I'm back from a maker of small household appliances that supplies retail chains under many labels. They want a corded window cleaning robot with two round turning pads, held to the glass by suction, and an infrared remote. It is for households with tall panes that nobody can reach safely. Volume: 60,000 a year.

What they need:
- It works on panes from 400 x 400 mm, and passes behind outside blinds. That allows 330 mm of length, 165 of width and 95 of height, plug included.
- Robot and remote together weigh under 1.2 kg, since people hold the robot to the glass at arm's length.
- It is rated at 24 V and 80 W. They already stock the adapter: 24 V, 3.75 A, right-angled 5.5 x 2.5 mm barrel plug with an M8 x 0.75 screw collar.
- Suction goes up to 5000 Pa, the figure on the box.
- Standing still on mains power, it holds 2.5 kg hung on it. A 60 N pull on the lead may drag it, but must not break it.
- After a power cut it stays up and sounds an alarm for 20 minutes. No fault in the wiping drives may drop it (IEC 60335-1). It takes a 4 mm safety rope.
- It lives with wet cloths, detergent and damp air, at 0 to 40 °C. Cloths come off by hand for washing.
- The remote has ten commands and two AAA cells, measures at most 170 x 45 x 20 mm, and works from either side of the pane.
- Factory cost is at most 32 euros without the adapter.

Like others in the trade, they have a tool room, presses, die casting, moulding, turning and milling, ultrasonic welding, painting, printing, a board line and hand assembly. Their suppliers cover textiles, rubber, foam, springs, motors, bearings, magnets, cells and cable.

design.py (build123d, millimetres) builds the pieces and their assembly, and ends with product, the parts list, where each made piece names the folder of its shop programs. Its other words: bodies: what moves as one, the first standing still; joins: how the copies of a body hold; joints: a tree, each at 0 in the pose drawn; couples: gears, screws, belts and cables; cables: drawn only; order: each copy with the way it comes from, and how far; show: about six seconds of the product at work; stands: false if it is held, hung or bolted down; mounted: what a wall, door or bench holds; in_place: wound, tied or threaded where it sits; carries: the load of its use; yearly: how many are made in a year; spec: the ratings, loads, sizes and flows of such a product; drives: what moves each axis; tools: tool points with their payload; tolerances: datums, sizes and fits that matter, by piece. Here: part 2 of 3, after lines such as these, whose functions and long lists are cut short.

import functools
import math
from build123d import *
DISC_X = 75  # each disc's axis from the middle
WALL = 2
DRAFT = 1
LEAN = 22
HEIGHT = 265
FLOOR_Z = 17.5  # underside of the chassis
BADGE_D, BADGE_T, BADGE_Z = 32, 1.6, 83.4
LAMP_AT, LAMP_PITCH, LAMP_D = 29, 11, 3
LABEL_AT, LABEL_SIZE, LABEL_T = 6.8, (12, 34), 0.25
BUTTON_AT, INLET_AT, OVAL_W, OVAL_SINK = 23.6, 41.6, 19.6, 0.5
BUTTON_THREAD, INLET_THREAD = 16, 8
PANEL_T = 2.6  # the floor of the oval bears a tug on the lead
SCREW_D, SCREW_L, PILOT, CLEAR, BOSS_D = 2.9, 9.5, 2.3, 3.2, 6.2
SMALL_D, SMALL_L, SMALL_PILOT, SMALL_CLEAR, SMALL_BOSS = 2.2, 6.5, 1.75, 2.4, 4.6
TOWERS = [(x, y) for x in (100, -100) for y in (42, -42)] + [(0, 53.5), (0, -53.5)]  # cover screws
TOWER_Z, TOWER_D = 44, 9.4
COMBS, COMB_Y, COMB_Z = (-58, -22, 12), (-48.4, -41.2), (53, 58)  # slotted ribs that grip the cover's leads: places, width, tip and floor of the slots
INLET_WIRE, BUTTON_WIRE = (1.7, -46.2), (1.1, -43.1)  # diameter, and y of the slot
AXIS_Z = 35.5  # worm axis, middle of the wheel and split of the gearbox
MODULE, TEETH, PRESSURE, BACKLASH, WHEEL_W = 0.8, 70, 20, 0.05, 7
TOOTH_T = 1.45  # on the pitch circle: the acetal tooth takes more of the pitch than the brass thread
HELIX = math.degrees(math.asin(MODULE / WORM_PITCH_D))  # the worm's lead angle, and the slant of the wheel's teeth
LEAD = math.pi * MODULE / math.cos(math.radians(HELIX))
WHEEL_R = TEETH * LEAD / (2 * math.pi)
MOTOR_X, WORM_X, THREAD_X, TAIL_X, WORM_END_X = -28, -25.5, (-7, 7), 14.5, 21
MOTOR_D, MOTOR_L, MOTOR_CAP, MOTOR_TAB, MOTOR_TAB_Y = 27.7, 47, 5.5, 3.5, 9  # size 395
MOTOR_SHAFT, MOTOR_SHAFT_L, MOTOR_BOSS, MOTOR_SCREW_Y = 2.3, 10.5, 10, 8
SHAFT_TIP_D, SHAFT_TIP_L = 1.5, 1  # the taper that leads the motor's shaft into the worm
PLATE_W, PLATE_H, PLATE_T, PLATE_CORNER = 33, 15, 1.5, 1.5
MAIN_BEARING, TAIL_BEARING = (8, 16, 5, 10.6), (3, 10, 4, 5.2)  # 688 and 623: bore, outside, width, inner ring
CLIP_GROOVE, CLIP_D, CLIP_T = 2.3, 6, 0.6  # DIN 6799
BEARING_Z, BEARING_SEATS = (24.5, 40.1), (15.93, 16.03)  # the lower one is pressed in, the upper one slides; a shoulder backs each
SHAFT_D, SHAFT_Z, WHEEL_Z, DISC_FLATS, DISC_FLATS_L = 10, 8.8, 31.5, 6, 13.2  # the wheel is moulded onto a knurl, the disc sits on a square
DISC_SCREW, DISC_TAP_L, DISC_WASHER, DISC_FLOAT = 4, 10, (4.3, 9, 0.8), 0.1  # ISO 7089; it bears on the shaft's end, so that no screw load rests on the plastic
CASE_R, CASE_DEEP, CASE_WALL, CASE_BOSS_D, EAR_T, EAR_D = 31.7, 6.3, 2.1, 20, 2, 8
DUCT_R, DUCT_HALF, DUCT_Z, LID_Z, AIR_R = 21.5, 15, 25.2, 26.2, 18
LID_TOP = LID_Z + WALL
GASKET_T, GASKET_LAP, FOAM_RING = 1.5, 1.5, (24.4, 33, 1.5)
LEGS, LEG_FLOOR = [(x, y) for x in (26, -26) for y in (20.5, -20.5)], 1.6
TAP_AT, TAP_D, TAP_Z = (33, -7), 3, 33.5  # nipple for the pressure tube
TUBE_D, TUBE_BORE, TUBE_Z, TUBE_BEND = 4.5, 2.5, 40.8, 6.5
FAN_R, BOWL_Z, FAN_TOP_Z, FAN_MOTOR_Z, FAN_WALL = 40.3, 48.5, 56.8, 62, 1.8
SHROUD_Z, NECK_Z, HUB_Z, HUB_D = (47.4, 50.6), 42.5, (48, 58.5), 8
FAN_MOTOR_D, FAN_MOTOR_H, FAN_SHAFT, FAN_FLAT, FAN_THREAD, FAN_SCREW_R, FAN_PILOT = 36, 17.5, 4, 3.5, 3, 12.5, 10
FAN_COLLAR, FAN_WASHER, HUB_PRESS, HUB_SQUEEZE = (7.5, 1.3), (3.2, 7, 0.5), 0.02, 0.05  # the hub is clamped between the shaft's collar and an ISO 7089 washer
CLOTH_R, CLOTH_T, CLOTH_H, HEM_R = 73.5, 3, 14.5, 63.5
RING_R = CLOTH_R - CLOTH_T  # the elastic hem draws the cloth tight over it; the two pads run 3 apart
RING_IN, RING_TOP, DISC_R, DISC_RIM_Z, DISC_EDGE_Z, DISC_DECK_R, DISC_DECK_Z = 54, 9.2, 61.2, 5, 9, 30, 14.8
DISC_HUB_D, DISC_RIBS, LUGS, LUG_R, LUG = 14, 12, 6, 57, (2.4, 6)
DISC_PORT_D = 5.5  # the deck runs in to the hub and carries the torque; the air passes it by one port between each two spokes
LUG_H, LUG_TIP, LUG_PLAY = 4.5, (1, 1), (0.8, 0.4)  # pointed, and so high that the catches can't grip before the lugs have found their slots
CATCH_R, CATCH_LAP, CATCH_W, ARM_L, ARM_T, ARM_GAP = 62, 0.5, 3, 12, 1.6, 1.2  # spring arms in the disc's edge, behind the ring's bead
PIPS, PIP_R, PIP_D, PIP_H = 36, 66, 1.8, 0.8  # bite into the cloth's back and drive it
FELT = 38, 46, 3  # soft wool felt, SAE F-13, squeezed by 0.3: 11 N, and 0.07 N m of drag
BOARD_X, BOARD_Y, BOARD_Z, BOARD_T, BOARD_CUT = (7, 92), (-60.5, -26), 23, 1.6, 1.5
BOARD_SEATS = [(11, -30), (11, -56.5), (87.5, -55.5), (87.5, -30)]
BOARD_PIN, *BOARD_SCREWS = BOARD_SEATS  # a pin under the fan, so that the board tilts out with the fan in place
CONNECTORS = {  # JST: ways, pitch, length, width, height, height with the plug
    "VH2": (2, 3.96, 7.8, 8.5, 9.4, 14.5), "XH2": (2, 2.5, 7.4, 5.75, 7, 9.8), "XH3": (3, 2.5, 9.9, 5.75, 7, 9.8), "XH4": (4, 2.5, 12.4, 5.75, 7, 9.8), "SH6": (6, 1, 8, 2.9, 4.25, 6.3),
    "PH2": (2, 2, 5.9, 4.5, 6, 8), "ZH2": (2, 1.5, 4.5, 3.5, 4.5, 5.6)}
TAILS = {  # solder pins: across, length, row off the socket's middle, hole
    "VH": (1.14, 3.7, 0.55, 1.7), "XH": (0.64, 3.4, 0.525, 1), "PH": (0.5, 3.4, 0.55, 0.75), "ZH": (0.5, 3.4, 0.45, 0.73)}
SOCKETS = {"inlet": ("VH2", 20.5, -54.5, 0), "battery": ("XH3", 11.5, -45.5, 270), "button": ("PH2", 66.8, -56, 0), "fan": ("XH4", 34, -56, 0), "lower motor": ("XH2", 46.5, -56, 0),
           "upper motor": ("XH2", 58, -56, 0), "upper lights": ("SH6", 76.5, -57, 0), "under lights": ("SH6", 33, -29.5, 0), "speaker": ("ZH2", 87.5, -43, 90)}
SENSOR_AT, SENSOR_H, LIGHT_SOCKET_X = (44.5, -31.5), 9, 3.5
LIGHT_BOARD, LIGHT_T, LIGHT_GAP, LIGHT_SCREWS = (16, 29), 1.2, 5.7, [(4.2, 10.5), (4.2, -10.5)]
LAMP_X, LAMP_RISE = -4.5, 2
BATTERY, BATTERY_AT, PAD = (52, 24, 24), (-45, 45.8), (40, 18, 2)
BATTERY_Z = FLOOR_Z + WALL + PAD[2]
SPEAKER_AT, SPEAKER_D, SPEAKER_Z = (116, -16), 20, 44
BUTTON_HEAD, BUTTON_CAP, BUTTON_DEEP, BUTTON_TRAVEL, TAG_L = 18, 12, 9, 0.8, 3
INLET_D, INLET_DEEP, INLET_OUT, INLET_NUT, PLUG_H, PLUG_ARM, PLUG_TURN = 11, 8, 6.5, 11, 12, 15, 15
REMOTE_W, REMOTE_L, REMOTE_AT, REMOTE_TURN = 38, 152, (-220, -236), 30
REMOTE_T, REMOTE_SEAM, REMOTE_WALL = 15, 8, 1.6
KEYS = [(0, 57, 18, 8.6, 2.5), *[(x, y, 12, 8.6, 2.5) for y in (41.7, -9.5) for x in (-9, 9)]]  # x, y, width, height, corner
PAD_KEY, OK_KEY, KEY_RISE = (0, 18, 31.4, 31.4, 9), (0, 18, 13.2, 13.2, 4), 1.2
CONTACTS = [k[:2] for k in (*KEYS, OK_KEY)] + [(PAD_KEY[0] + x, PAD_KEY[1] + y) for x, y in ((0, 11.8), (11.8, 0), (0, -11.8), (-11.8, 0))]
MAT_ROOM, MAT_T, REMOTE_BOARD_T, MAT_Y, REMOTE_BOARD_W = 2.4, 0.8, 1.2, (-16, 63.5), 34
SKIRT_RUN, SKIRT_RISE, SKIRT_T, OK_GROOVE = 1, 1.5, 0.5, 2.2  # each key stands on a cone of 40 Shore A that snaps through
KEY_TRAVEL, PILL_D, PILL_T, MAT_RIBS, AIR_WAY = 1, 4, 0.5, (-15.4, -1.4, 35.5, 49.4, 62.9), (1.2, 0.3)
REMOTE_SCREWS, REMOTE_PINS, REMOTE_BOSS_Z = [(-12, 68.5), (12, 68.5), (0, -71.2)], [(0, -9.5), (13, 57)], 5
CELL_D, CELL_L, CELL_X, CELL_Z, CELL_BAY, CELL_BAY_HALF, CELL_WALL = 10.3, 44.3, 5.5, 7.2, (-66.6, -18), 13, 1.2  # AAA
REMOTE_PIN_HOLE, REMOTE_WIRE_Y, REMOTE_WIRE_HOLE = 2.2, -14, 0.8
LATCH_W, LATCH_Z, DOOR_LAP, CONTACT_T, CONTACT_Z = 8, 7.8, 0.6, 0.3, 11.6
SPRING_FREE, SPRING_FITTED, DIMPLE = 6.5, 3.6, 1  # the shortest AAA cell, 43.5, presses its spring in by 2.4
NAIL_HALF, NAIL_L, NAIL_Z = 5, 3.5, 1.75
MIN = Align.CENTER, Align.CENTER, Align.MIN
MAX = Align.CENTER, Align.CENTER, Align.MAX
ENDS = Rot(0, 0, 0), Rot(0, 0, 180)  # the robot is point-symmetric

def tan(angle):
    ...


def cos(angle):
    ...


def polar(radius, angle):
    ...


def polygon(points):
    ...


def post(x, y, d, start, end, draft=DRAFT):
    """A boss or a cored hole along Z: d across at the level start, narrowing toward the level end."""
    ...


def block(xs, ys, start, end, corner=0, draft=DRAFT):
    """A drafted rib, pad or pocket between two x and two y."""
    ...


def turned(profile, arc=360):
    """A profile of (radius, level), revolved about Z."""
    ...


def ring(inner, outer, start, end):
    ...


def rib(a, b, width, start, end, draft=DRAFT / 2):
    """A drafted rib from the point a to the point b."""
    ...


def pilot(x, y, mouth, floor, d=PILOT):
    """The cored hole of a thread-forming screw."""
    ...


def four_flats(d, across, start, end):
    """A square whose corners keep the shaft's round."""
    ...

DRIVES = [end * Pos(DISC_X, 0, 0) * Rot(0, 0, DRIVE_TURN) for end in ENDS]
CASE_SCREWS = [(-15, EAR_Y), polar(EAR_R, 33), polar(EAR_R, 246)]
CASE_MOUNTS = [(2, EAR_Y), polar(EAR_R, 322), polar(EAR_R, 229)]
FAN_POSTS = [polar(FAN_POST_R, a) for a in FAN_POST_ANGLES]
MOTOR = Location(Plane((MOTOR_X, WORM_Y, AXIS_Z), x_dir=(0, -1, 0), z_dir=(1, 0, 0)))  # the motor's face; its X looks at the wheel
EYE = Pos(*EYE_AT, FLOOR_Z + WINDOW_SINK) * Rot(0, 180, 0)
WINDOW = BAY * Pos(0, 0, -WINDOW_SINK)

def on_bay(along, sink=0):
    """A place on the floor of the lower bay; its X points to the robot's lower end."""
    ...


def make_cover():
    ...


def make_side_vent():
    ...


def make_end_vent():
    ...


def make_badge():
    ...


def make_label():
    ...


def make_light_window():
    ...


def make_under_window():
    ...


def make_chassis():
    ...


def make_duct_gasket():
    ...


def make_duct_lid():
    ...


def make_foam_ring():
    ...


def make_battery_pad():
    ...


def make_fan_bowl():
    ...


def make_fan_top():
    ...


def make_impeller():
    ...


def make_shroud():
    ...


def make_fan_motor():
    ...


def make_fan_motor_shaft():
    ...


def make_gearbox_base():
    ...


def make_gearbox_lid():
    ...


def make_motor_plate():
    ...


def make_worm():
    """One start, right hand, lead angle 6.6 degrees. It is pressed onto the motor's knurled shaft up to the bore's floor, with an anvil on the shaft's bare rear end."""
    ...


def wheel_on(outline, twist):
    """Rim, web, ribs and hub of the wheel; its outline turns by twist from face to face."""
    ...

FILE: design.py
def make_worm_wheel():
    """Helical, right hand, at the worm's lead angle."""
    involute = lambda r: (lambda a: math.tan(a) - a)(math.acos(WHEEL_R * cos(PRESSURE) / r))
    half = lambda r: math.degrees(TOOTH_T / (2 * WHEEL_R) + involute(WHEEL_R) - involute(r))
    radii = WHEEL_R - 1.25 * MODULE, WHEEL_R, WHEEL_R + MODULE
    edges = []
    for k in range(TEETH):
        up, down, following = ([polar(r, 360 * n / TEETH + side * half(r)) for r in radii] for n, side in ((k, -1), (k, 1), (k + 1, -1)))
        edges += [Edge.make_three_point_arc(*up), Edge.make_line(up[2], down[2]), Edge.make_three_point_arc(*down[::-1]), Edge.make_line(down[0], following[0])]
    return wheel_on(Face(Wire(edges)), math.degrees(WHEEL_W * tan(HELIX) / WHEEL_R))


def shaft_profile():
    """(radius, level) of the turned shaft, from the disc's end up."""
    journal, collar, (low, high), width = MAIN_BEARING[0] / 2, SHAFT_D / 2, BEARING_Z, MAIN_BEARING[2]
    top = high + width - 0.2
    return [(journal - 0.4, SHAFT_Z), (journal, SHAFT_Z + 0.4), (journal, low + width), (collar, low + width), (collar, high - 0.4), (collar - 0.3, high - 0.1),
            (journal, high - 0.1), (journal, top - 0.4), (journal - 0.4, top)]


def make_output_shaft():
    profile, drilled = shaft_profile(), SHAFT_Z + DISC_TAP_L + 2.5
    with BuildPart() as shaft:
        add(turned([(0, drilled + 1), (1.65, drilled), (1.65, SHAFT_Z + DISC_TAP_L), (DISC_SCREW / 2, SHAFT_Z + DISC_TAP_L), (DISC_SCREW / 2, SHAFT_Z), *profile, (0, profile[-1][1])]))
        flat = block((-SHAFT_D, SHAFT_D), (DISC_FLATS / 2, SHAFT_D), SHAFT_Z, SHAFT_Z + DISC_FLATS_L, draft=0)
        add([Rot(0, 0, a) * flat for a in range(0, 360, 90)], mode=Mode.SUBTRACT)
    return shaft.part


def make_drive_motor():
    with BuildPart() as motor:
        Cylinder(MOTOR_D / 2, MOTOR_L - MOTOR_CAP, align=MAX)
        fillet(motor.edges().sort_by(Axis.Z)[-1], 0.9)
        Cylinder(MOTOR_D / 2 - 0.5, MOTOR_L, align=MAX)  # end cap
        fillet(motor.edges().sort_by(Axis.Z)[0], 0.9)
        Cylinder(MOTOR_BOSS / 2, 2, align=MIN)
        with Locations((0, 0, -MOTOR_L)):
            Cylinder(MOTOR_BOSS / 2, MOTOR_TAB / 2, align=MAX)  # rear bearing
            with GridLocations(0, 2 * MOTOR_TAB_Y, 1, 2):
                Box(2.8, 0.4, MOTOR_TAB, align=MAX)
        Hole(MOTOR_SHAFT / 2 + 0.02)
        with GridLocations(2 * MOTOR_SCREW_Y, 0, 2, 1):
            Hole(1.25, 3.2)
    return motor.part


def make_drive_motor_shaft():
    with BuildPart() as shaft:
        rear, r = -MOTOR_L - MOTOR_TAB / 2 - 0.5, MOTOR_SHAFT / 2
        add(turned([(0, rear), (r, rear), (r, MOTOR_SHAFT_L - SHAFT_TIP_L), (SHAFT_TIP_D / 2, MOTOR_SHAFT_L), (0, MOTOR_SHAFT_L)]))
    return shaft.part


def bearing_ring(size, inner):
    bore, outside, width, split = size
    with BuildPart() as part:
        Cylinder((split if inner else outside) / 2, width, align=MIN)
        Hole(bore / 2 if inner else split / 2 + 0.05)
    return part.part


def make_e_clip():
    with BuildPart() as clip:
        with BuildSketch():
            Circle(CLIP_D / 2)
            Circle(CLIP_GROOVE / 2, mode=Mode.SUBTRACT)
            Polygon((0, -0.97), (1, -0.97), (3.2, -1.7), (3.2, 1.7), (1, 0.97), (0, 0.97), align=None, mode=Mode.SUBTRACT)
        extrude(amount=CLIP_T)
    return clip.part


# ---------------------------------------------------------------- discs


def make_disc():
    rim, deck, under = DISC_RIM_Z, DISC_DECK_Z, DISC_RIM_Z + 0.5
    seat, top = SHAFT_Z + DISC_FLOAT, SHAFT_Z + DISC_FLATS_L  # the hub stops on the shoulder at the end of the square
    slit, arc = DISC_R - ARM_T - ARM_GAP / 2, lambda length: math.degrees(length / DISC_R)
    arms = [Rot(0, 0, 360 * k / LUGS - arc(ARM_L) / 2) for k in range(LUGS)]  # each starts at its free end
    with BuildPart() as disc:
        with BuildSketch(Plane.XZ):
            Polygon((0, deck), (0, deck - WALL), (DISC_DECK_R - 0.3, deck - WALL), (RING_IN - 0.3, rim), (DISC_R, rim), (DISC_R - 0.07, DISC_EDGE_Z),
                    (DISC_R - ARM_T + 0.1, DISC_EDGE_Z), (DISC_R - ARM_T, rim + WALL), (RING_IN, rim + WALL), (DISC_DECK_R, deck), align=None)
        revolve(axis=Axis.Z)
        add([post(*polar(AIR_R - DISC_PORT_D / 2, 360 * (k + 0.5) / DISC_RIBS), DISC_PORT_D, deck - WALL, deck) for k in range(DISC_RIBS)], mode=Mode.SUBTRACT)
        room = turned([(0, under), (RING_IN, under), (RING_IN, rim + 1), (DISC_DECK_R, deck - 1), (0, deck - 1)])
        add([rib(polar(DISC_HUB_D / 2 - 1, a), polar(RING_IN + 1, a), 1.8, deck, under) & room
             for a in (360 * k / DISC_RIBS for k in range(DISC_RIBS))])  # spokes, which carry the cloth further out
        add([post(0, 0, DISC_HUB_D, deck, rim), post(0, 0, DISC_HUB_D, deck, top)])
        add([four_flats(MAIN_BEARING[0] + 0.06, DISC_FLATS + 0.03, seat, top), post(0, 0, DISC_WASHER[1] + 0.5, rim, seat)], mode=Mode.SUBTRACT)
        chamfer(disc.faces().sort_by(Axis.Z)[-1].inner_wires()[0].edges(), 0.3)
        with BuildSketch(Plane.XY.offset(rim)):
            with PolarLocations(LUG_R, LUGS, 30):
                RectangleRounded(LUG[0] + LUG_PLAY[0], LUG[1] + LUG_PLAY[1], 0.6)
            with Locations(*arms):
                SlotArc(Edge.make_three_point_arc(*[polar(slit, arc(along)) for along in (-ARM_GAP, ARM_L / 2, ARM_L)]), ARM_GAP)
        extrude(amount=WALL, mode=Mode.SUBTRACT)
        add([arm * turned([(DISC_R - 0.5, rim), (CATCH_R, rim), (CATCH_R, rim + WALL), (DISC_R - 0.5, rim + WALL)], arc(CATCH_W)) for arm in arms])
        add([arm * block((slit, CATCH_R + 1), (-ARM_GAP, 0.1), DISC_EDGE_Z, rim) for arm in arms], mode=Mode.SUBTRACT)
    return disc.part


def make_cloth_ring():
    """Twisted until its lugs drop in, pushed home with 25 N, and peeled off for washing; the lugs carry the torque, and the land inside them seals."""
    out, top, seat, grip, bead = RING_R, CLOTH_H - CLOTH_T, DISC_RIM_Z, CATCH_R + 0.15, CATCH_R - CATCH_LAP
    catch = seat + WALL + 0.05
    sections = [Pos(0, 0, z) * RectangleRounded(*size, 0.4).wire() for size, z in ((LUG, seat), (LUG, seat + WALL), (LUG_TIP, seat + LUG_H))]
    with BuildPart() as cloth_ring:
        with BuildSketch(Plane.XZ) as section:
            Polygon((RING_IN, CLOTH_T), (out, CLOTH_T), (out - 0.15, top), (out - 1.75, top), (out - 1.9, seat), (grip + 1.5, seat), (grip + 1.35, RING_TOP), (grip + 0.15, RING_TOP),
                    (bead, catch + 0.8), (bead, catch + 0.4), (grip, catch - 0.15), (grip, seat), (RING_IN, seat), align=None)
            fillet(section.vertices().sort_by_distance((out, CLOTH_T, 0))[0], 1.5)
            fillet(section.vertices().sort_by_distance((out, top, 0))[0], 1)
        revolve(axis=Axis.Z)
        with PolarLocations(LUG_R, LUGS, 30):
            add(Solid.make_loft(sections, ruled=True))
        add([post(*polar(PIP_R, 360 * k / PIPS), PIP_D, CLOTH_T, CLOTH_T - PIP_H, 35) for k in range(PIPS)])
    return cloth_ring.part


def cloth_form(depth):
    """The cloth's outside, or with its thickness as depth the room in it."""
    face = polygon([(0, 0, depth), (CLOTH_R - depth, 0, depth), (CLOTH_R - 0.15 - depth, 0, CLOTH_H - depth), (0, 0, CLOTH_H - depth)])
    for z, radius in ((depth, CLOTH_T + 1.5), (CLOTH_H - depth, CLOTH_T + 1)):
        face = face.fillet_2d(radius - depth, [face.vertices().sort_by_distance((CLOTH_R - depth, 0, z))[0]])
    return turned(face)


def cloth_mouth(top):
    """The opening inside the rolled elastic hem."""
    inside, roll = CLOTH_H - CLOTH_T, CLOTH_T + 0.3
    return post(0, 0, 2 * (HEM_R + roll), inside, inside + roll, 0).cut(Pos(0, 0, inside + roll) * Solid.make_torus(HEM_R + roll, roll)).fuse(post(0, 0, 2 * HEM_R, inside, top, 0))


def make_cloth():
    with BuildPart() as cloth:
        add(cloth_form(0))
        add([cloth_form(CLOTH_T), cloth_mouth(CLOTH_H + 1)], mode=Mode.SUBTRACT)
    return cloth.part


def make_felt_seal():
    with BuildPart() as felt:
        Cylinder(FELT[1] / 2, FELT[2], align=MAX)
        Hole(FELT[0] / 2)
    return felt.part


# ---------------------------------------------------------------- electrics and screws

BOARD_MIDDLE = sum(BOARD_X) / 2, sum(BOARD_Y) / 2
BOARD_HOLES = [(x - BOARD_MIDDLE[0], y - BOARD_MIDDLE[1]) for x, y in BOARD_SEATS]


def cut_corners(xs, ys, cut):
    (x0, x1), (y0, y1) = xs, ys
    return [(x0 + cut, y0), (x1 - cut, y0), (x1, y0 + cut), (x1, y1 - cut), (x1 - cut, y1), (x0 + cut, y1), (x0, y1 - cut), (x0, y0 + cut)]


MAIN_OUTLINE = [(x - BOARD_MIDDLE[0], y - BOARD_MIDDLE[1]) for x, y in cut_corners(BOARD_X, BOARD_Y, BOARD_CUT)]
LIGHT_OUTLINE = cut_corners(*[(-size / 2, size / 2) for size in LIGHT_BOARD], 1)
LAMP_LEADS = [(LAMP_X + x, y) for y in (LAMP_PITCH, 0, -LAMP_PITCH) for x in (-1.27, 1.27)]


def circuit_board(outline, holes, thickness):
    with BuildPart() as board:
        with BuildSketch():
            Polygon(*outline, align=None)
            for places, d in holes:
                with Locations(*places):
                    Circle(d / 2, mode=Mode.SUBTRACT)
        extrude(amount=thickness)
    return board.part


def tail_places(kind):
    """Where a socket's solder pins stand; the small ones lie on the surface and have none."""
    ways, pitch = CONNECTORS[kind][:2]
    return [Pos((k - (ways - 1) / 2) * pitch, TAILS[kind[:2]][2]) for k in range(ways)] if kind[:2] in TAILS else []


def make_main_board():
    pins = [([Pos(x - BOARD_MIDDLE[0], y - BOARD_MIDDLE[1]) * Rot(0, 0, turn) * pin for pin in tail_places(kind)], TAILS[kind[:2]][3])
            for kind, x, y, turn in SOCKETS.values() if tail_places(kind)]
    return circuit_board(MAIN_OUTLINE, [(BOARD_HOLES, SMALL_CLEAR), *pins], BOARD_T)


def make_light_board():
    return circuit_board(LIGHT_OUTLINE, [(LIGHT_SCREWS, SMALL_CLEAR), (LAMP_LEADS, 0.9)], LIGHT_T)


def make_lamp():
    with BuildPart() as lamp:
        Cylinder(LAMP_D / 2, 5.2, align=MIN)
        fillet(lamp.edges().sort_by(Axis.Z)[-1], LAMP_D / 2 - 0.3)
        Cylinder(1.9, 1, align=MIN)
        with GridLocations(2.54, 0, 2, 1):
            Box(0.5, 0.5, LAMP_RISE + LIGHT_T + 1, align=MAX)
    return lamp.part


def socket_well(kind, play):
    """The plug's body, with the key on one side."""
    _, _, long, wide, _, top = CONNECTORS[kind]
    x, y = long / 2 - 0.7 - play, wide / 2 - 0.6 - play
    return block((-x, x), (-y, y), 1.4, top, draft=0).fuse(block((play - 1, 1 - play), (0, wide / 2), 2.4, top, draft=0))


def connector_socket(kind):
    _, _, long, wide, high, _ = CONNECTORS[kind]
    with BuildPart() as socket:
        Box(long, wide, high, align=MIN)
        add(socket_well(kind, 0), mode=Mode.SUBTRACT)
        for place in tail_places(kind):
            across, length = TAILS[kind[:2]][:2]
            with Locations(place):
                Box(across, across, length, align=MAX)
    return socket.part


def connector_plug(kind):
    ways, pitch, _, _, _, top = CONNECTORS[kind]
    with BuildPart() as plug:
        add(socket_well(kind, -0.015))
        with Locations((0, 0, top)):
            with GridLocations(pitch, 0, ways, 1):
                Box(0.6 * pitch, 0.6 * pitch, 1, mode=Mode.SUBTRACT)
    return plug.part


def make_pressure_sensor():
    with BuildPart() as sensor:
        Box(7, 7, 3.5, align=MIN)
        with GridLocations(0, 2.54, 1, 3):
            Box(10, 0.6, 0.3, align=MIN)
        Cylinder(TAP_D / 2, SENSOR_H, align=MIN)
        with Locations((0, 0, SENSOR_H)):
            Hole(0.5, SENSOR_H - 2)
    return sensor.part


def make_pressure_tube():
    foot = TAP_Z - 4.5
    with BuildPart() as tube:
        with BuildLine():
            FilletPolyline((*TAP_AT, foot), (*TAP_AT, TUBE_Z), (*SENSOR_AT, TUBE_Z), (*SENSOR_AT, foot), radius=TUBE_BEND)
        with BuildSketch(Plane((*TAP_AT, foot))):
            Circle(TUBE_D / 2)
            Circle(TUBE_BORE / 2, mode=Mode.SUBTRACT)
        sweep()
    return tube.part


def make_battery():
    with BuildPart() as battery:
        Box(*BATTERY, align=MIN)
        fillet(battery.edges().filter_by(Axis.X), 2.5)
    return battery.part


def make_speaker():
    r = SPEAKER_D / 2
    with BuildPart() as speaker:
        add(turned([(0, -3), (r / 2, -3), (r / 2, -1.5), (r - 2.3, -1.5), (r - 1.9, 0), (r, 0), (r, 1), (r - 1.6, 1), (r - 1.6, 0.5), (r / 3, -0.3), (0, 0.3)]))
        with Locations((-6.3, 0, -1.5)):
            Box(2, 4, 0.8, align=MAX)  # solder pads
    return speaker.part


def tags(part_z, pitch):
    return [block((-1, 1), (y - 0.2, y + 0.2), part_z - TAG_L, part_z, draft=0) for y in (-pitch / 2, pitch / 2)]


def make_button_body():
    with BuildPart() as body:
        Cylinder(BUTTON_HEAD / 2, 1.6, align=MIN)
        chamfer(body.edges().sort_by(Axis.Z)[-1], 1.1, 2)
        Cylinder(BUTTON_THREAD / 2, BUTTON_DEEP - 2, align=MAX)
        Cylinder(BUTTON_THREAD / 2 - 1, BUTTON_DEEP, align=MAX)
        add(tags(-BUTTON_DEEP, 6))
        Hole(BUTTON_CAP / 2 + 0.05, 2 + BUTTON_TRAVEL)
    return body.part


def make_button_cap():
    with BuildPart() as cap:
        add(post(0, 0, BUTTON_CAP, -2, 2.8, 0))
        fillet(cap.edges().sort_by(Axis.Z)[-1], 0.8)
    return cap.part


def hexagon_nut(across, thread, height):
    with BuildPart() as nut:
        with BuildSketch():
            RegularPolygon(across / 2, 6, major_radius=False)
            Circle(thread / 2, mode=Mode.SUBTRACT)
        extrude(amount=height)
    return nut.part


def washer(bore, outside, thickness):
    with BuildPart() as part:
        Cylinder(outside / 2, thickness, align=MIN)
        Hole(bore / 2)
    return part.part


def make_inlet():
    """For a 5.5 x 2.5 barrel plug with a screw collar."""
    with BuildPart() as inlet:
        add([post(0, 0, INLET_THREAD, -PANEL_T, INLET_OUT, 0), post(0, 0, INLET_D, -PANEL_T - INLET_DEEP, -PANEL_T, 0), *tags(-PANEL_T - INLET_DEEP, 6)])
        add(ring(2.4, 5.6, INLET_OUT - 9.5, INLET_OUT), mode=Mode.SUBTRACT)
        add(post(0, 0, 3, INLET_OUT - 1, INLET_OUT, 0), mode=Mode.SUBTRACT)
    return inlet.part


def make_plug():
    with BuildPart() as plug:
        with BuildSketch(Plane.XY.offset(INLET_OUT - 3.8)):
            Circle(4.9)
            with PolarLocations(5, 24):
                Circle(0.3, mode=Mode.SUBTRACT)  # knurl of the collar
        extrude(amount=5)
        add(post(0, 0, INLET_THREAD, INLET_OUT - 3.8, INLET_OUT, 0), mode=Mode.SUBTRACT)
        add([ring(2.5, 5.5, INLET_OUT - 9, INLET_OUT), post(0, 0, 7.6, INLET_OUT + 1, PLUG_H + 3.8, 0)])
        fillet(plug.edges().sort_by(Axis.Z)[-1], 2)
        sleeve = [(0, 0), (3.3, 0), (3.3, 6), (2.7, 8.5), (2.2, 8.5), (2.2, 9.5), (2.6, 9.5), (2.5, 11), (2, 11), (2, 12), (2.4, 12), (2.2, PLUG_ARM), (0, PLUG_ARM)]
        add(Pos(0, 0, PLUG_H) * Rot(0, 90, 0) * turned(sleeve))
    return plug.part


def pan_screw(d, length, head, height, point=0.0):
    """Cross-recessed pan head screw; a point makes it a thread-forming one."""
    with BuildPart() as screw:
        add(turned([(0, -length), (d * (0.1 if point else 0.4), -length), (d / 2, (point or 0.12) * d - length), (d / 2, 0), (head / 2, 0), (head / 2, 0.55 * height),
                    (0.32 * head, height), (0, height)]))
        with BuildSketch(Plane.XY.offset(height)):
            Rectangle(0.5 * head, 0.12 * head)
            Rectangle(0.12 * head, 0.5 * head)
        extrude(amount=-0.55 * height, mode=Mode.SUBTRACT)
    return screw.part


# ---------------------------------------------------------------- remote

REMOTE_ROOF = REMOTE_T - REMOTE_WALL
MAT_Z = REMOTE_ROOF - MAT_ROOM
REMOTE_BOARD_Z = MAT_Z - REMOTE_BOARD_T
REMOTE_OUTLINE = [(x * side, y) for side in (1, -1) for x, y in [(REMOTE_BOARD_W / 2, MAT_Y[0]), (REMOTE_BOARD_W / 2, MAT_Y[1] - 1), (REMOTE_BOARD_W / 2 - 1, MAT_Y[1]),
    (9, MAT_Y[1]), (8, MAT_Y[1] + 1), (8, 70)][::side]]
CELL_Y = sum(CELL_BAY) / 2


def remote_body(inside, start, end):
    x, y = REMOTE_W / 2 - inside, REMOTE_L / 2 - inside
    return block((-x, x), (-y, y), start, end, max(2 - inside, 0.5))


def key_face(key, grow=0):
    x, y, w, h, corner = key
    with BuildSketch() as face:
        with Locations((x, y)):
            RectangleRounded(w + 2 * grow, h + 2 * grow, corner + grow)
    return face.face()


def lamp_hole():
    return Solid.make_cylinder(1.9, 6, Plane((0, REMOTE_L / 2 - 4, REMOTE_SEAM), z_dir=(0, 1, 0)))


def make_remote_front():
    with BuildPart() as shell:
        add(remote_body(0, REMOTE_SEAM, REMOTE_T))
        fillet(shell.edges().group_by(Axis.Z)[-1], 0.8)
        add(remote_body(REMOTE_WALL, REMOTE_SEAM, REMOTE_ROOF), mode=Mode.SUBTRACT)
        add([post(x, y, SMALL_BOSS, REMOTE_ROOF, REMOTE_BOSS_Z, DRAFT / 2) for x, y in REMOTE_SCREWS])
        add(rib(REMOTE_SCREWS[2], (0, 1 - REMOTE_L / 2), 2.8, REMOTE_ROOF, REMOTE_SEAM + 1.6))
        add([pilot(x, y, REMOTE_BOSS_Z, REMOTE_ROOF, SMALL_PILOT) for x, y in REMOTE_SCREWS], mode=Mode.SUBTRACT)
        add([post(x, y, 2, REMOTE_ROOF, REMOTE_BOARD_Z - 0.4, 0) for x, y in REMOTE_PINS])
        cells = [Solid.make_cylinder(CELL_D / 2 + 0.1, CELL_L, Plane((x, CELL_BAY[0], CELL_Z), z_dir=(0, 1, 0))) for x in (-CELL_X, CELL_X)]
        add([rib((-CELL_BAY_HALF, CELL_Y + y), (CELL_BAY_HALF, CELL_Y + y), 1.1, REMOTE_ROOF, CELL_Z + 2).cut(*cells) for y in (-13, 13)])
        add([rib((1.5 - REMOTE_BOARD_W / 2, y), (REMOTE_BOARD_W / 2 - 1.5, y), 1, REMOTE_ROOF, MAT_Z + MAT_T) for y in MAT_RIBS])  # keep the mat on the board
        for key in (*KEYS, PAD_KEY):
            extrude(Pos(0, 0, REMOTE_ROOF) * key_face(key, 0.25), REMOTE_WALL, dir=(0, 0, 1), mode=Mode.SUBTRACT)
        add(lamp_hole(), mode=Mode.SUBTRACT)
    return shell.part


def cell_bay(grow, start, end, corner=0, draft=0):
    return block((-CELL_BAY_HALF - grow, CELL_BAY_HALF + grow), (CELL_BAY[0] - grow, CELL_BAY[1] + grow), start, end, corner, draft)


def remote_screw_cores(grow=0):
    return [post(x, y, 4.7 + grow, 0, REMOTE_BOSS_Z - REMOTE_WALL + grow) for x, y in REMOTE_SCREWS]


def make_remote_back():
    with BuildPart() as shell:
        add(remote_body(0, REMOTE_SEAM, 0))
        fillet(shell.edges().group_by(Axis.Z)[0], 1.5)
        add(remote_body(REMOTE_WALL + 0.1, REMOTE_SEAM - 1, REMOTE_SEAM + 1.2))  # lip
        add(remote_body(REMOTE_WALL + 1.05, REMOTE_SEAM + 1.2, WALL), mode=Mode.SUBTRACT)
        add([post(x, y, 7.2, WALL, REMOTE_BOSS_Z) for x, y in REMOTE_SCREWS])
        add(cell_bay(CELL_WALL, WALL, LATCH_Z, draft=DRAFT / 2))
        for y in (CELL_BAY[0] - CELL_WALL, CELL_BAY[1]):  # the walls that carry the contacts
            add(block((1.5 - CELL_BAY_HALF, CELL_BAY_HALF - 1.5), (y, y + CELL_WALL), WALL, CONTACT_Z, draft=DRAFT / 2))
        add([rib((side * 12.5, y), (side * (REMOTE_W / 2 - 2.2), y), 1.2, WALL, REMOTE_BOARD_Z) for side in (1, -1) for y in (-12, 8, 28, 50)])
        add(block((-NAIL_HALF - 1, NAIL_HALF + 1), (CELL_BAY[1] + 0.5, CELL_BAY[1] + NAIL_L + 1), WALL, NAIL_Z + CELL_WALL))
        add([cell_bay(0.06, LATCH_Z + 0.01, 0, draft=DRAFT / 2), cell_bay(1, 0, 1)], mode=Mode.SUBTRACT)
        add(block((-NAIL_HALF, NAIL_HALF), (CELL_BAY[1] - 1, CELL_BAY[1] + NAIL_L), 0, NAIL_Z, 0.8), mode=Mode.SUBTRACT)  # lets a nail under the door's edge
        add(remote_screw_cores() + [post(x, y, SMALL_BOSS + 0.4, REMOTE_SEAM + 1.2, REMOTE_BOSS_Z) for x, y in REMOTE_SCREWS], mode=Mode.SUBTRACT)
        with Locations(*[(x, y, REMOTE_BOSS_Z) for x, y in REMOTE_SCREWS]):
            Hole(SMALL_CLEAR / 2)
        add([lamp_hole(), block((-1.9, 1.9), (REMOTE_L / 2 - 4, REMOTE_L / 2), REMOTE_SEAM, REMOTE_SEAM + 2, draft=0)], mode=Mode.SUBTRACT)
    return shell.part


def latch(side, profile):
    """A profile of (distance outward from the door's plug, level), run along one latch, whose ends have draft."""
    points = [(side * (CELL_BAY_HALF - 0.15 + out), CELL_Y - LATCH_W, z) for out, z in profile]
    return Solid.extrude(polygon(points), (0, 2 * LATCH_W, 0)) & block((-REMOTE_W, REMOTE_W), (CELL_Y - LATCH_W / 2, CELL_Y + LATCH_W / 2), 0, REMOTE_T, draft=4)


def make_remote_door():
    arm = CELL_BAY_HALF - 0.15
    with BuildPart() as door:
        add([cell_bay(DOOR_LAP, 0, 1, 0.5), cell_bay(-0.15, 1, WALL - 0.1, 0.5)])
        for side in (1, -1):
            add(block(sorted((side * arm, side * (arm + 2))), (CELL_Y - LATCH_W / 2 - 1, CELL_Y + LATCH_W / 2 + 1), 0, 1, draft=0), mode=Mode.SUBTRACT)  # lets the mould reach the barb
            add(latch(side, [(-1.1, 0), (0, 0), (0.08, LATCH_Z - 0.1), (0.65, LATCH_Z + 0.4), (0.65, LATCH_Z + 0.7), (0, LATCH_Z + 2), (-0.9, LATCH_Z + 2)]))
    return door.part


def key_shape(key, grow, run, start, end):
    """Upright from the level start to the mat's face, where it is grown by grow + run; a cone along the skirt; then upright to the level end, grown by grow."""
    knee = MAT_T + SKIRT_RISE
    levels = [(start, grow + run), (MAT_T, grow + run), (knee, grow), (end, grow)]
    return Solid.make_loft([Pos(0, 0, z) * key_face(key, by).outer_wire() for z, by in dict.fromkeys(levels)], ruled=True)


def make_keymat():
    knee, top = MAT_T + SKIRT_RISE, MAT_ROOM + REMOTE_WALL + KEY_RISE
    skirt = SKIRT_T * math.hypot(SKIRT_RUN, SKIRT_RISE) / SKIRT_RISE  # measured level
    room = lambda key: key_shape(key, -skirt, SKIRT_RUN, 0, knee)
    with BuildPart() as mat:
        add(block((-REMOTE_BOARD_W / 2, REMOTE_BOARD_W / 2), MAT_Y, 0, MAT_T, 1, 0))
        add([key_shape(key, 0, SKIRT_RUN, MAT_T, top) for key in (*KEYS, PAD_KEY)])
        add(key_shape(OK_KEY, OK_GROOVE, -SKIRT_RUN, MAT_T, top), mode=Mode.SUBTRACT)
        add(key_shape(OK_KEY, 0, SKIRT_RUN, MAT_T, top))
        fillet(mat.edges().group_by(Axis.Z)[-1], 0.5)
        add([room(key) for key in (*KEYS, OK_KEY)] + [room(PAD_KEY).cut(key_shape(OK_KEY, OK_GROOVE + skirt, -SKIRT_RUN, 0, knee))], mode=Mode.SUBTRACT)
        with Locations(*[(x, sum(MAT_Y) / 2) for x in (-5, 5)]):
            Box(AIR_WAY[0], MAT_Y[1] - MAT_Y[0], AIR_WAY[1], align=MIN, mode=Mode.SUBTRACT)  # lets the air out from under the keys
        add([post(x, y, PILL_D, knee, KEY_TRAVEL + PILL_T, 0) for x, y in CONTACTS])
        with Locations(*REMOTE_PINS):
            Hole(1.05)
    return mat.part


def make_pill():
    with BuildPart() as pill:
        Cylinder(PILL_D / 2, PILL_T, align=MIN)
    return pill.part


def make_remote_board():
    return circuit_board(REMOTE_OUTLINE, [(REMOTE_PINS, REMOTE_PIN_HOLE)], REMOTE_BOARD_T)


def make_cell():
    with BuildPart() as cell:
        Cylinder(CELL_D / 2, CELL_L - 1.2, align=MIN)
        chamfer(cell.edges().filter_by(GeomType.CIRCLE), 0.4)
        Cylinder(1.85, CELL_L, align=MIN)
    return cell.part


def cell_contact(reach, d):
    """A clip over a wall of the cell bay: the wall's face at y = 0, the cell's axis on +Y, with a spring or a dimple that reaches the cell."""
    top = CONTACT_Z - CELL_Z
    with BuildPart() as contact:
        add(block((-4, 4), (-CELL_WALL - CONTACT_T, CONTACT_T), -0.5, top + CONTACT_T, draft=0))
        add(block((-4, 4), (0, CONTACT_T), -4, 0, draft=0))
        add(block((-5, 5), (-CELL_WALL, 0), -5, top, draft=0), mode=Mode.SUBTRACT)
        add(Rot(-90, 0, 0) * turned([(d / 2 - 0.5, CONTACT_T), (d / 2, CONTACT_T), (d / 3, reach), (d / 3 - 0.5, reach)]))
    return contact.part


# ---------------------------------------------------------------- places

POSE = Location(Plane((0, 0, HEIGHT), x_dir=(cos(90 - LEAN), 0, cos(LEAN)), z_dir=(0, -1, 0)))
REMOTE = Pos(*REMOTE_AT, REMOTE_L / 2) * Rot(0, 0, REMOTE_TURN) * Rot(90, 0, 0)
FLIP = Rot(180, 0, 0)
UNITS = [POSE * drive for drive in DRIVES]
MOTORS = [unit * MOTOR for unit in UNITS]
DISCS = [POSE * end * Pos(DISC_X, 0, 0) for end in ENDS]
LIGHTS = [place * Pos(0, 0, -LIGHT_GAP - LIGHT_T) for place in (WINDOW * Pos(LAMP_AT - LAMP_X, 0, 0), EYE)]

BUTTON, INLET = on_bay(BUTTON_AT, OVAL_SINK), on_bay(INLET_AT, OVAL_SINK)
PLUG = INLET * Rot(0, 0, PLUG_TURN)
FAN_MOTOR = Pos(0, 0, FAN_MOTOR_Z)
OUTLETS = {name: (kind, Pos(x, y, BOARD_Z + BOARD_T) * Rot(0, 0, turn)) for name, (kind, x, y, turn) in SOCKETS.items()}
OUTLETS |= {name: ("SH6", light * Pos(LIGHT_SOCKET_X, 0, 0) * Rot(0, 0, 90) * FLIP) for name, light in zip(("upper board", "under board"), LIGHTS)}
CELLS = [Pos(side * CELL_X, CELL_Y - side * (CELL_L / 2 - 1.15), CELL_Z) * Rot(-90 * side, 0, 0) for side in (1, -1)]
CELL_ENDS = [Pos(0, CELL_Y, 0) * end * Pos(x, CELL_BAY[0] - CELL_Y, CELL_Z) for x in (CELL_X, -CELL_X) for end in ENDS]  # two springs, two dimples


def outlets(kind):
    return [POSE * place for k, place in OUTLETS.values() if k == kind]


if __name__ == "__main__":
    side_vent, end_vent, light_board, lamp = make_side_vent(), make_end_vent(), make_light_board(), make_lamp()
    foam_ring, battery_pad, felt_seal = make_foam_ring(), make_battery_pad(), make_felt_seal()
    gearbox_base, gearbox_lid, motor_plate, e_clip = make_gearbox_base(), make_gearbox_lid(), make_motor_plate(), make_e_clip()
    drive_motor, drive_motor_shaft, worm, worm_wheel, output_shaft = make_drive_motor(), make_drive_motor_shaft(), make_worm(), make_worm_wheel(), make_output_shaft()
    main_inner, main_outer, tail_inner, tail_outer = (bearing_ring(size, inner) for size in (MAIN_BEARING, TAIL_BEARING) for inner in (True, False))
    disc, cloth_ring, cloth = make_disc(), make_cloth_ring(), make_cloth()
    screw, small_screw = pan_screw(SCREW_D, SCREW_L, 5.5, 2.4, 0.8), pan_screw(SMALL_D, SMALL_L, 4.2, 1.8, 0.8)
    motor_screw, fan_screw, disc_screw = pan_screw(2.5, 4, 5, 2.1), pan_screw(3, 6, 5.6, 2.4), pan_screw(DISC_SCREW, 8, 8, 3.1)
    socket, plug = {kind: connector_socket(kind) for kind in CONNECTORS}, {kind: connector_plug(kind) for kind in CONNECTORS}
    cell, cell_spring, cell_dimple = make_cell(), cell_contact(SPRING_FITTED, 6), cell_contact(DIMPLE, 4.5)
    disc_washer, pill = washer(*DISC_WASHER), make_pill()
    tail = Pos(0, 0, TAIL_X - MOTOR_X)
    assembly = Compound(children=[
        POSE * make_chassis(),  # Chassis-1
        POSE * make_cover(),  # Cover-1
        *[POSE * end * side_vent for end in ENDS],  # Side vent
        *[POSE * end * end_vent for end in ENDS],  # End vent
        POSE * WINDOW * make_light_window(),  # Light window-1
        POSE * EYE * make_under_window(),  # Under window-1
        POSE * Pos(0, 0, BADGE_Z) * make_badge(),  # Badge-1
        POSE * on_bay(LABEL_AT) * make_label(),  # Label-1
        POSE * Pos(0, 0, LID_Z - GASKET_T) * make_duct_gasket(),  # Duct gasket-1
        POSE * make_duct_lid(),  # Duct lid-1
        *[POSE * Pos(x, 0, LID_TOP) * foam_ring for x in (DISC_X, -DISC_X, 0)],  # Foam ring
        POSE * make_fan_bowl(),  # Fan bowl-1
        POSE * make_fan_top(),  # Fan top-1
        POSE * make_impeller(),  # Impeller-1
        POSE * make_shroud(),  # Impeller shroud-1
        POSE * FAN_MOTOR * make_fan_motor(),  # Fan motor-1
        POSE * FAN_MOTOR * make_fan_motor_shaft(),  # Fan motor shaft-1
        POSE * Pos(0, 0, HUB_Z[0]) * FLIP * washer(*FAN_WASHER),  # Fan washer-1
        POSE * Pos(0, 0, HUB_Z[0] - FAN_WASHER[2]) * FLIP * hexagon_nut(5.5, FAN_THREAD, 2.4),  # Fan nut-1
        *[unit * gearbox_base for unit in UNITS],  # Gearbox base
        *[unit * gearbox_lid for unit in UNITS],  # Gearbox lid
        *[motor * motor_plate for motor in MOTORS],  # Motor plate
        *[motor * drive_motor for motor in MOTORS],  # Drive motor
        *[motor * drive_motor_shaft for motor in MOTORS],  # Drive motor shaft
        *[motor * Pos(0, 0, WORM_X - MOTOR_X) * worm for motor in MOTORS],  # Worm
        *[motor * tail * tail_inner for motor in MOTORS],  # Worm bearing inner ring
        *[motor * tail * tail_outer for motor in MOTORS],  # Worm bearing outer ring
        *[motor * tail * Pos(0, 0, TAIL_BEARING[2] + 0.05) * e_clip for motor in MOTORS],  # E-clip
        *[unit * worm_wheel for unit in UNITS],  # Worm wheel
        *[unit * output_shaft for unit in UNITS],  # Output shaft
        *[unit * Pos(0, 0, z) * main_inner for unit in UNITS for z in BEARING_Z],  # Shaft bearing inner ring
        *[unit * Pos(0, 0, z) * main_outer for unit in UNITS for z in BEARING_Z],  # Shaft bearing outer ring
        *[place * Pos(0, 0, FLOOR_Z) * felt_seal for place in DISCS],  # Felt seal
        *[unit * disc for unit in UNITS],  # Disc
        *[unit * cloth_ring for unit in UNITS],  # Cloth ring
        *[unit * cloth for unit in UNITS],  # Cloth
        POSE * Pos(*BOARD_MIDDLE, BOARD_Z) * make_main_board(),  # Main board-1
        POSE * Pos(*SENSOR_AT, BOARD_Z + BOARD_T) * make_pressure_sensor(),  # Pressure sensor-1
        POSE * make_pressure_tube(),  # Pressure tube-1
        *[POSE * light * light_board for light in LIGHTS],  # Light board
        *[POSE * light * Pos(LAMP_X, LAMP_PITCH, LIGHT_T + LAMP_RISE) * lamp for light in LIGHTS],  # Blue LED
        *[POSE * light * Pos(LAMP_X, 0, LIGHT_T + LAMP_RISE) * lamp for light in LIGHTS],  # Red LED
        *[POSE * light * Pos(LAMP_X, -LAMP_PITCH, LIGHT_T + LAMP_RISE) * lamp for light in LIGHTS],  # Green LED
        *[place * socket["VH2"] for place in outlets("VH2")],  # Socket VH2
        *[place * socket["XH2"] for place in outlets("XH2")],  # Socket XH2
        *[place * socket["XH3"] for place in outlets("XH3")],  # Socket XH3
        *[place * socket["XH4"] for place in outlets("XH4")],  # Socket XH4
        *[place * socket["SH6"] for place in outlets("SH6")],  # Socket SH6
        *[place * socket["PH2"] for place in outlets("PH2")],  # Socket PH2
        *[place * socket["ZH2"] for place in outlets("ZH2")],  # Socket ZH2
        *[place * plug["VH2"] for place in outlets("VH2")],  # Plug VH2
        *[place * plug["XH2"] for place in outlets("XH2")],  # Plug XH2
        *[place * plug["XH3"] for place in outlets("XH3")],  # Plug XH3
        *[place * plug["XH4"] for place in outlets("XH4")],  # Plug XH4
        *[place * plug["SH6"] for place in outlets("SH6")],  # Plug SH6
        *[place * plug["PH2"] for place in outlets("PH2")],  # Plug PH2
        *[place * plug["ZH2"] for place in outlets("ZH2")],  # Plug ZH2
        POSE * Pos(*BATTERY_AT, BATTERY_Z) * make_battery(),  # Battery-1
        *[POSE * Pos(*BATTERY_AT, z) * battery_pad for z in (BATTERY_Z - PAD[2], BATTERY_Z + BATTERY[2])],  # Battery pad
        POSE * Pos(*SPEAKER_AT, SPEAKER_Z) * make_speaker(),  # Loudspeaker-1
        POSE * BUTTON * make_button_body(),  # Button body-1
        POSE * BUTTON * make_button_cap(),  # Button cap-1
        POSE * BUTTON * Pos(0, 0, -PANEL_T) * FLIP * Rot(0, 0, 30) * hexagon_nut(BUTTON_HEAD, BUTTON_THREAD, 2.5),  # Button nut-1
        POSE * INLET * make_inlet(),  # DC socket-1
        POSE * INLET * hexagon_nut(INLET_NUT, INLET_THREAD, 2.2),  # DC socket nut-1
        POSE * PLUG * make_plug(),  # DC plug-1
        *[POSE * Pos(x, y, TOWER_Z - WALL) * FLIP * screw for x, y in TOWERS],  # Cover screw
        *[POSE * Pos(x, y, LID_TOP + LEG_FLOOR) * screw for x, y in LEGS],  # Duct screw
        *[POSE * Pos(x, y, FAN_TOP_Z + FAN_WALL) * screw for x, y in FAN_POSTS],  # Fan screw
        *[unit * Pos(x, y, AXIS_Z + EAR_T) * screw for unit in UNITS for x, y in CASE_SCREWS],  # Gearbox screw
        *[unit * Pos(x, y, AXIS_Z) * screw for unit in UNITS for x, y in CASE_MOUNTS],  # Drive screw
        *[POSE * Pos(x, y, BOARD_Z + BOARD_T) * small_screw for x, y in BOARD_SCREWS],  # Board screw
        *[POSE * light * Pos(x, y, 0) * FLIP * small_screw for light in LIGHTS for x, y in LIGHT_SCREWS],  # Light screw
        *[motor * Pos(x, 0, PLATE_T) * motor_screw for motor in MOTORS for x in (MOTOR_SCREW_Y, -MOTOR_SCREW_Y)],  # Motor screw
        *[POSE * Pos(*polar(FAN_SCREW_R, a), FAN_MOTOR_Z - FAN_WALL) * FLIP * fan_screw for a in (0, 120, 240)],  # Fan motor screw
        *[unit * Pos(0, 0, SHAFT_Z) * FLIP * disc_washer for unit in UNITS],  # Disc washer
        *[unit * Pos(0, 0, SHAFT_Z - DISC_WASHER[2]) * FLIP * disc_screw for unit in UNITS],  # Disc screw
        REMOTE * make_remote_back(),  # Remote back-1
        REMOTE * make_remote_front(),  # Remote front-1
        REMOTE * make_remote_door(),  # Remote door-1
        REMOTE * Pos(0, 0, MAT_Z) * make_keymat(),  # Keymat-1
        *[REMOTE * Pos(x, y, MAT_Z + KEY_TRAVEL) * pill for x, y in CONTACTS],  # Contact pill
        REMOTE * Pos(0, 0, REMOTE_BOARD_Z) * make_remote_board(),  # Remote board-1
        *[REMOTE * place * cell for place in CELLS],  # Cell
        *[REMOTE * place * cell_spring for place in CELL_ENDS[:2]],  # Cell spring
        *[REMOTE * place * cell_dimple for place in CELL_ENDS[2:]],  # Cell contact
        *[REMOTE * Pos(x, y, REMOTE_BOSS_Z - REMOTE_WALL) * FLIP * small_screw for x, y in REMOTE_SCREWS],  # Remote screw
    ])


# ---------------------------------------------------------------- product


def point(place, x=0, y=0, z=0):
    return (place * Pos(x, y, z)).position


def way(place, x=0, y=0, z=0):
    return [round(v, 6) for v in point(place, x, y, z) - point(place)]


def copies(name, *numbers):
    return [f"{name}-{n}" for n in numbers]


def every(name, count):
    return copies(name, *range(1, count + 1))


def made(name, material, finish, **more):
    return {name: {"folder": name.lower().replace(" ", "_"), "material": material, "finish": finish, **more}}


def bought(name, what, material, finish, grams, **more):
    return {name: {"bought": what, "material": material, "finish": finish, "grams": grams, **more}}


def thread(male, d, pitch, start, end, x=0, y=0):
    return {"male": male, "d": d, "pitch": pitch, "from": [x, y, start], "to": [x, y, end]}


def put(names, place, x=0, y=0, z=0, travel=60):
    return {"put": [names] if isinstance(names, str) else names, "from": way(place, x, y, z), "travel": travel}


def group(name, *steps):
    return {"group": name, "steps": list(steps)}


def lead(d, colour, *corners, frame=POSE, body="body"):
    """A wire from corner to corner, with bends of four diameters' radius."""
    corners = [point(frame, *c) for c in corners]
    legs = [b - a for a, b in zip(corners, corners[1:])]
    through = [(corners[0], legs[0])]
    for corner, before, after in zip(corners[1:], legs, legs[1:]):
        room = min(before.length * (0.9 if before is legs[0] else 0.48), after.length * (0.9 if after is legs[-1] else 0.48))
        cut = min(max(4 * d * tan(before.get_angle(after) / 2), d), room)
        through += [(corner - before.normalized() * cut, before), (corner + after.normalized() * cut, after)]
    through.append((corners[-1], legs[-1]))
    return {"d": d, "finish": colour + " rubber", "through": [[body, list(p), list(w.normalized())] for p, w in through]}


def into(name, rise, pin=0):
    """The last two corners of a wire that comes down into a plug; pin counts ways from the plug's middle."""
    kind, place = OUTLETS[name]
    _, pitch, _, _, _, top = CONNECTORS[kind]
    return point(place, pin * pitch, 0, top + rise), point(place, pin * pitch, 0, top - 0.4)


def plug_of(name):
    kind = OUTLETS[name][0]
    return f"Plug {kind}-{[n for n in OUTLETS if OUTLETS[n][0] == kind].index(name) + 1}"


def socket_of(name):
    return plug_of(name).replace("Plug", "Socket")


def terminal(drive, side):
    return point(DRIVES[drive] * MOTOR, 0.8, side * MOTOR_TAB_Y, 1 - MOTOR_L - MOTOR_TAB)


def combed(wire, s):
    """The corners of a core that runs through the cover's combs; a pair lies one over the other in its slot."""
    d, y = wire
    z = COMB_Z[1] - 0.1 - d * (1 - s / 2)
    return (COMBS[0] - 10, y, z), (COMBS[-1] + 6, y, z)


def harness():
    """The wires inside. s and k count cores from the middle of their lead; core k has the same way in both its plugs."""
    for s, colour in POLES:
        yield lead(INLET_WIRE[0], colour, point(INLET, -0.8, 3 * s, -PANEL_T - INLET_DEEP - 2), (-95, -3 * s, 47.5 + s), (-90, -24, 52 + s), *combed(INLET_WIRE, s),
                   (66, -44, 54.5 + s), (66, -52, 48 + s), (54, -52, 46.2 + s), (42, -50.5, 44.5 + s), (28, -50.5, 45 + s), *into("inlet", 7 + s, -s / 2))
        yield lead(BUTTON_WIRE[0], colour, point(BUTTON, -0.8, 3 * s, -BUTTON_DEEP - 2), (-77, -3 * s, 52.5 + 0.9 * s), (-77, -28, 55 + 0.6 * s), *combed(BUTTON_WIRE, s),
                   (50, -37, 56.5 + 0.6 * s), (88, -38, 55.5 + 0.6 * s), (90, -48, 50 + 0.6 * s), (74, -52, 42 + 0.6 * s), *into("button", 7.8 + 0.6 * s, -s / 2))
        yield lead(1.3, colour, terminal(0, s), (3.5, 38, 36 - 5 * s), (3.5, 28, 35 - 0.8 * s), (18.5, 12, 35 - 0.8 * s), (18.5, -20, 37 - 0.8 * s), (32, -38.5, 42 - 0.8 * s),
                   *into("upper motor", 7.6 - 0.8 * s, -s / 2))
        yield lead(1.3, colour, terminal(1, s), (-3.5, -41, 35.5 - 5 * s), (6, -36.5, 36.5 - 0.8 * s), (22, -40, 38 - 0.8 * s), *into("lower motor", 4.6 - 0.8 * s, -s / 2))
        x, y = SPEAKER_AT
        yield lead(1, colour, (x - 6.3, y - s, SPEAKER_Z - 2.2), (x - 15, y - s, SPEAKER_Z + 0.5), (97 + s, -33, 43), *into("speaker", 10, -s / 2))
    for k, colour in ((-1, "red"), (0, "black"), (1, "white")):
        z = 42 + 1.6 * k
        yield lead(1.4, colour, (BATTERY_AT[0] + BATTERY[0] / 2 - 0.3, 37, z - 4), (-13, 37, z - 4), (-18, 8, z - 4), (-18, -12, z - 4), (4, -27, z), *into("battery", 8 + 1.6 * k, k))
    for k, colour in zip((-1.5, -0.5, 0.5, 1.5), ("red", "black", "blue", "yellow")):
        yield lead(1.2, colour, point(FAN_MOTOR, FAN_MOTOR_D / 2 + 1.7, 1.4 * k, 9), (44 + k, 1.4 * k, FAN_MOTOR_Z + 9), (54 + 1.4 * k, -8, 58), (50 + 1.4 * k, -30, 50),
                   *into("fan", 16, k))
    for k, colour in RIBBON:
        loop = [(x, y, z + 0.8 * k) for x, y, z in ((88, -14, 47), (57, -13, 48.5), (56, -30, 48), (92, -28, 47), (92, -41, 44))]
        yield lead(0.7, colour, *into("upper board", 2.6 - 0.3 * k, k)[::-1], *loop, *into("upper lights", 6 + 0.8 * k, k))
        yield lead(0.7, colour, *into("under board", 9 + 0.8 * k, k)[::-1], (14, 22, 41 + 0.8 * k), (23, 7, 41 + 0.8 * k), (32.5, -15, 41 + 0.8 * k), *into("under lights", 10 + 0.8 * k, k))


def remote_wires():
    """A link between the cells' far contacts, and a wire from each near one to the board.
    These two are 55 long: they are soldered while the shells lie side by side, and fold away under the board."""
    wire, (far, near) = functools.partial(lead, 0.7, frame=REMOTE, body="lower disc"), CELL_BAY
    yield wire("black", (CELL_X, far - 1.6, 10), (3.5, far - 1.9, 10.3), (-3.5, far - 1.9, 10.3), (-CELL_X, far - 1.6, 10))
    for s, colour in POLES:
        loop = [(s * x, y, z) for x, y, z in ((CELL_X + 2, near + 1.4, 8), (10, -12, 5.5), (10, 8, 4.5), (2.5, 8, 4.5), (2.5, -7, 4.5), (CELL_X, REMOTE_WIRE_Y, 5.5))]
        yield wire(colour, *loop, (s * CELL_X, REMOTE_WIRE_Y, REMOTE_BOARD_Z))


def drive_steps(n):
    """A drive is built aside. The wheel turns as its slanted teeth slide into the worm; both take 1.5 g of grease before the lid goes on."""
    unit, motor, low, high = UNITS[n - 1], MOTORS[n - 1], 2 * n - 1, 2 * n
    bearing = lambda k: [f"Shaft bearing inner ring-{k}", f"Shaft bearing outer ring-{k}"]
    return group(f"drive {n}",
                 {"put": [f"Gearbox base-{n}"]}, put(bearing(low), unit, z=1),
                 group(f"motor {n}", {"put": [f"Drive motor-{n}", f"Drive motor shaft-{n}"]}, put(f"Motor plate-{n}", motor, z=1),
                       put(copies("Motor screw", low, high), motor, z=1), put(f"Worm-{n}", motor, z=1),
                       put([f"Worm bearing inner ring-{n}", f"Worm bearing outer ring-{n}"], motor, z=1), put(f"E-clip-{n}", motor, x=-1, travel=15)),
                 put(f"@motor {n}", unit, z=1),
                 group(f"wheel {n}", {"put": [f"Output shaft-{n}"]}, put(f"Worm wheel-{n}", unit, z=1)),  # the wheel is moulded onto the shaft
                 put(f"@wheel {n}", unit, z=1) | {"lead": TEETH * LEAD / tan(HELIX), "at": point(unit)}, put(bearing(high), unit, z=1),
                 put(f"Gearbox lid-{n}", unit, z=1), put(copies("Gearbox screw", *range(3 * n - 2, 3 * n + 1)), unit, z=1))


def light_steps(n, window, socket):
    place = POSE * LIGHTS[n - 1]
    return group(window.lower(),
                 {"put": [f"Light board-{n}"]}, put([f"{colour} LED-{n}" for colour in LAMPS], place, z=1), put(socket_of(socket), place, z=-1), put(f"{window}-1", place, z=1),
                 put(copies("Light screw", 2 * n - 1, 2 * n), place, z=-1), put(plug_of(socket), place, z=-1))


def turning(n):
    return [f"{name}-{n}" for name in ("Output shaft", "Worm wheel", "Disc", "Disc washer", "Disc screw", "Cloth ring", "Cloth")] + copies("Shaft bearing inner ring", 2 * n - 1, 2 * n)


LAMPS = "Blue", "Red", "Green"
WHITE, BLACK = "#f6f6f8 plastic", "#141416 plastic"
DRIVE_MOTOR = "brushed DC motor RS-395 with suppression capacitors, knurled shaft and 0.4 of end float, 24 V, 16 W, 4900 rpm at 0.032 N m and 1 A"
BLOWER_MOTOR = ("brushless DC motor 36 x 17.5 with a collar on its shaft, wound for 1500 rpm a volt, with built-in speed-holding driver that draws 2.3 A at most, "
                "two ball bearings and Hall speed sensor, 12 to 24 V, 45 W, 24000 rpm")
BEARINGS = {"Shaft": "688, stainless, with two rubber contact seals (2RS), greased", "Worm": "623, with two shields (ZZ), greased"}  # the lower 688 closes the duct
CONNECTOR_GRAMS = {"PH2": 0.15, "ZH2": 0.1}  # the small series, with their contacts
COVER_LEADS = "inlet", "button", "upper lights"
PUSH_BUTTON = "panel push button 16 mm, momentary, short body, 24 V 1 A"
DC_SOCKET = "DC barrel socket 5.5 x 2.5 with M8 x 0.75 locking thread, 24 V 5 A"
BODY_COUNTS = {"Chassis": 1, "Cover": 1, "Side vent": 2, "End vent": 2, "Light window": 1, "Under window": 1, "Badge": 1, "Label": 1, "Duct gasket": 1,
               "Duct lid": 1, "Foam ring": 3, "Fan bowl": 1, "Fan top": 1,
               "Fan motor": 1, "Gearbox base": 2, "Gearbox lid": 2, "Motor plate": 2, "Drive motor": 2, "Worm bearing outer ring": 2, "Shaft bearing outer ring": 4,
               "Felt seal": 2, "Main board": 1, "Pressure sensor": 1, "Pressure tube": 1, "Light board": 2,
               "Blue LED": 2, "Red LED": 2, "Green LED": 2, "Battery": 1, "Battery pad": 2, "Loudspeaker": 1, "Button body": 1, "Button nut": 1, "DC socket": 1,
               "DC socket nut": 1, "DC plug": 1, "Cover screw": 6,
               "Duct screw": 4, "Fan screw": 4, "Gearbox screw": 6, "Drive screw": 6, "Board screw": 3, "Light screw": 4, "Motor screw": 4, "Fan motor screw": 3}
LEAD_START = point(POSE * PLUG, PLUG_ARM, 0, PLUG_H)
POLES = (1, "red"), (-1, "black")
RIBBON = [(k - 2.5, colour) for k, colour in enumerate(("red", "black", "blue", "orange", "green", "white"))]

product = {
    "name": "Twin-disc window cleaning robot",
    "yearly": 60000,
    "pieces": {
        **made("Chassis", "ABS", BLACK), **made("Cover", "ABS", WHITE), **made("Side vent", "ABS", BLACK), **made("End vent", "ABS", BLACK),
        **made("Light window", "PC", "#0a0a0c plastic"), **made("Under window", "PC", "#0a0a0c plastic"),  # a dark grade that passes infrared
        **made("Badge", "ABS", BLACK), **made("Label", "PET", BLACK),
        **made("Duct gasket", "foam", "dark grey foam"), **made("Duct lid", "ABS", BLACK), **made("Foam ring", "foam", "dark grey foam"),
        **made("Battery pad", "foam", "dark grey foam"),
        **made("Fan bowl", "ABS", "dark grey plastic"), **made("Fan top", "PA6-GF30", "dark grey plastic"),
        **made("Impeller", "PBT-GF30", "#d9d4c4 plastic"), **made("Impeller shroud", "PBT-GF30", "#d9d4c4 plastic"),
        **made("Gearbox base", "PBT-GF30", "#3a3a3e plastic"), **made("Gearbox lid", "PBT-GF30", "#3a3a3e plastic"),  # PBT doesn't swell in the damp air
        **made("Motor plate", "galvanised steel DX51D", "zinc steel"),
        **made("Worm", "brass C360", "brass"), **made("Worm wheel", "acetal (POM)", "#f0eee4 plastic"),
        **made("Output shaft", "stainless steel 303", "stainless steel", threads=[thread(False, DISC_SCREW, 0.7, SHAFT_Z, SHAFT_Z + DISC_TAP_L)]),
        **made("Felt seal", "felt", "grey felt"), **made("Disc", "ABS", "#2a2a2c plastic"), **made("Cloth ring", "PP", "light grey plastic"),
        **made("Cloth", "fabric", "#a4a3a4 fabric"),
        **made("Main board", "FR4", "green"), **made("Light board", "FR4", "green"), **made("Remote board", "FR4", "green"),
        **made("Remote front", "ABS", "#ecebe9 plastic"), **made("Remote back", "ABS", "#ecebe9 plastic"), **made("Remote door", "ABS", "#ecebe9 plastic"),
        **made("Keymat", "silicone", "black rubber"),
        **bought("Contact pill", f"conductive carbon silicone pill {PILL_D} x {PILL_T}, under 100 ohm", "silicone", "dark grey rubber", 0.01),
        **bought("Drive motor", DRIVE_MOTOR, "steel", "zinc steel", 98, threads=[thread(False, 2.5, 0.45, 0, -3, x) for x in (MOTOR_SCREW_Y, -MOTOR_SCREW_Y)]),
        **bought("Drive motor shaft", DRIVE_MOTOR, "steel", "steel", 2),
        **bought("Fan motor", BLOWER_MOTOR, "steel", "zinc steel", 60, threads=[thread(False, 3, 0.5, 0, 5.5, *polar(FAN_SCREW_R, a)) for a in (0, 120, 240)]),
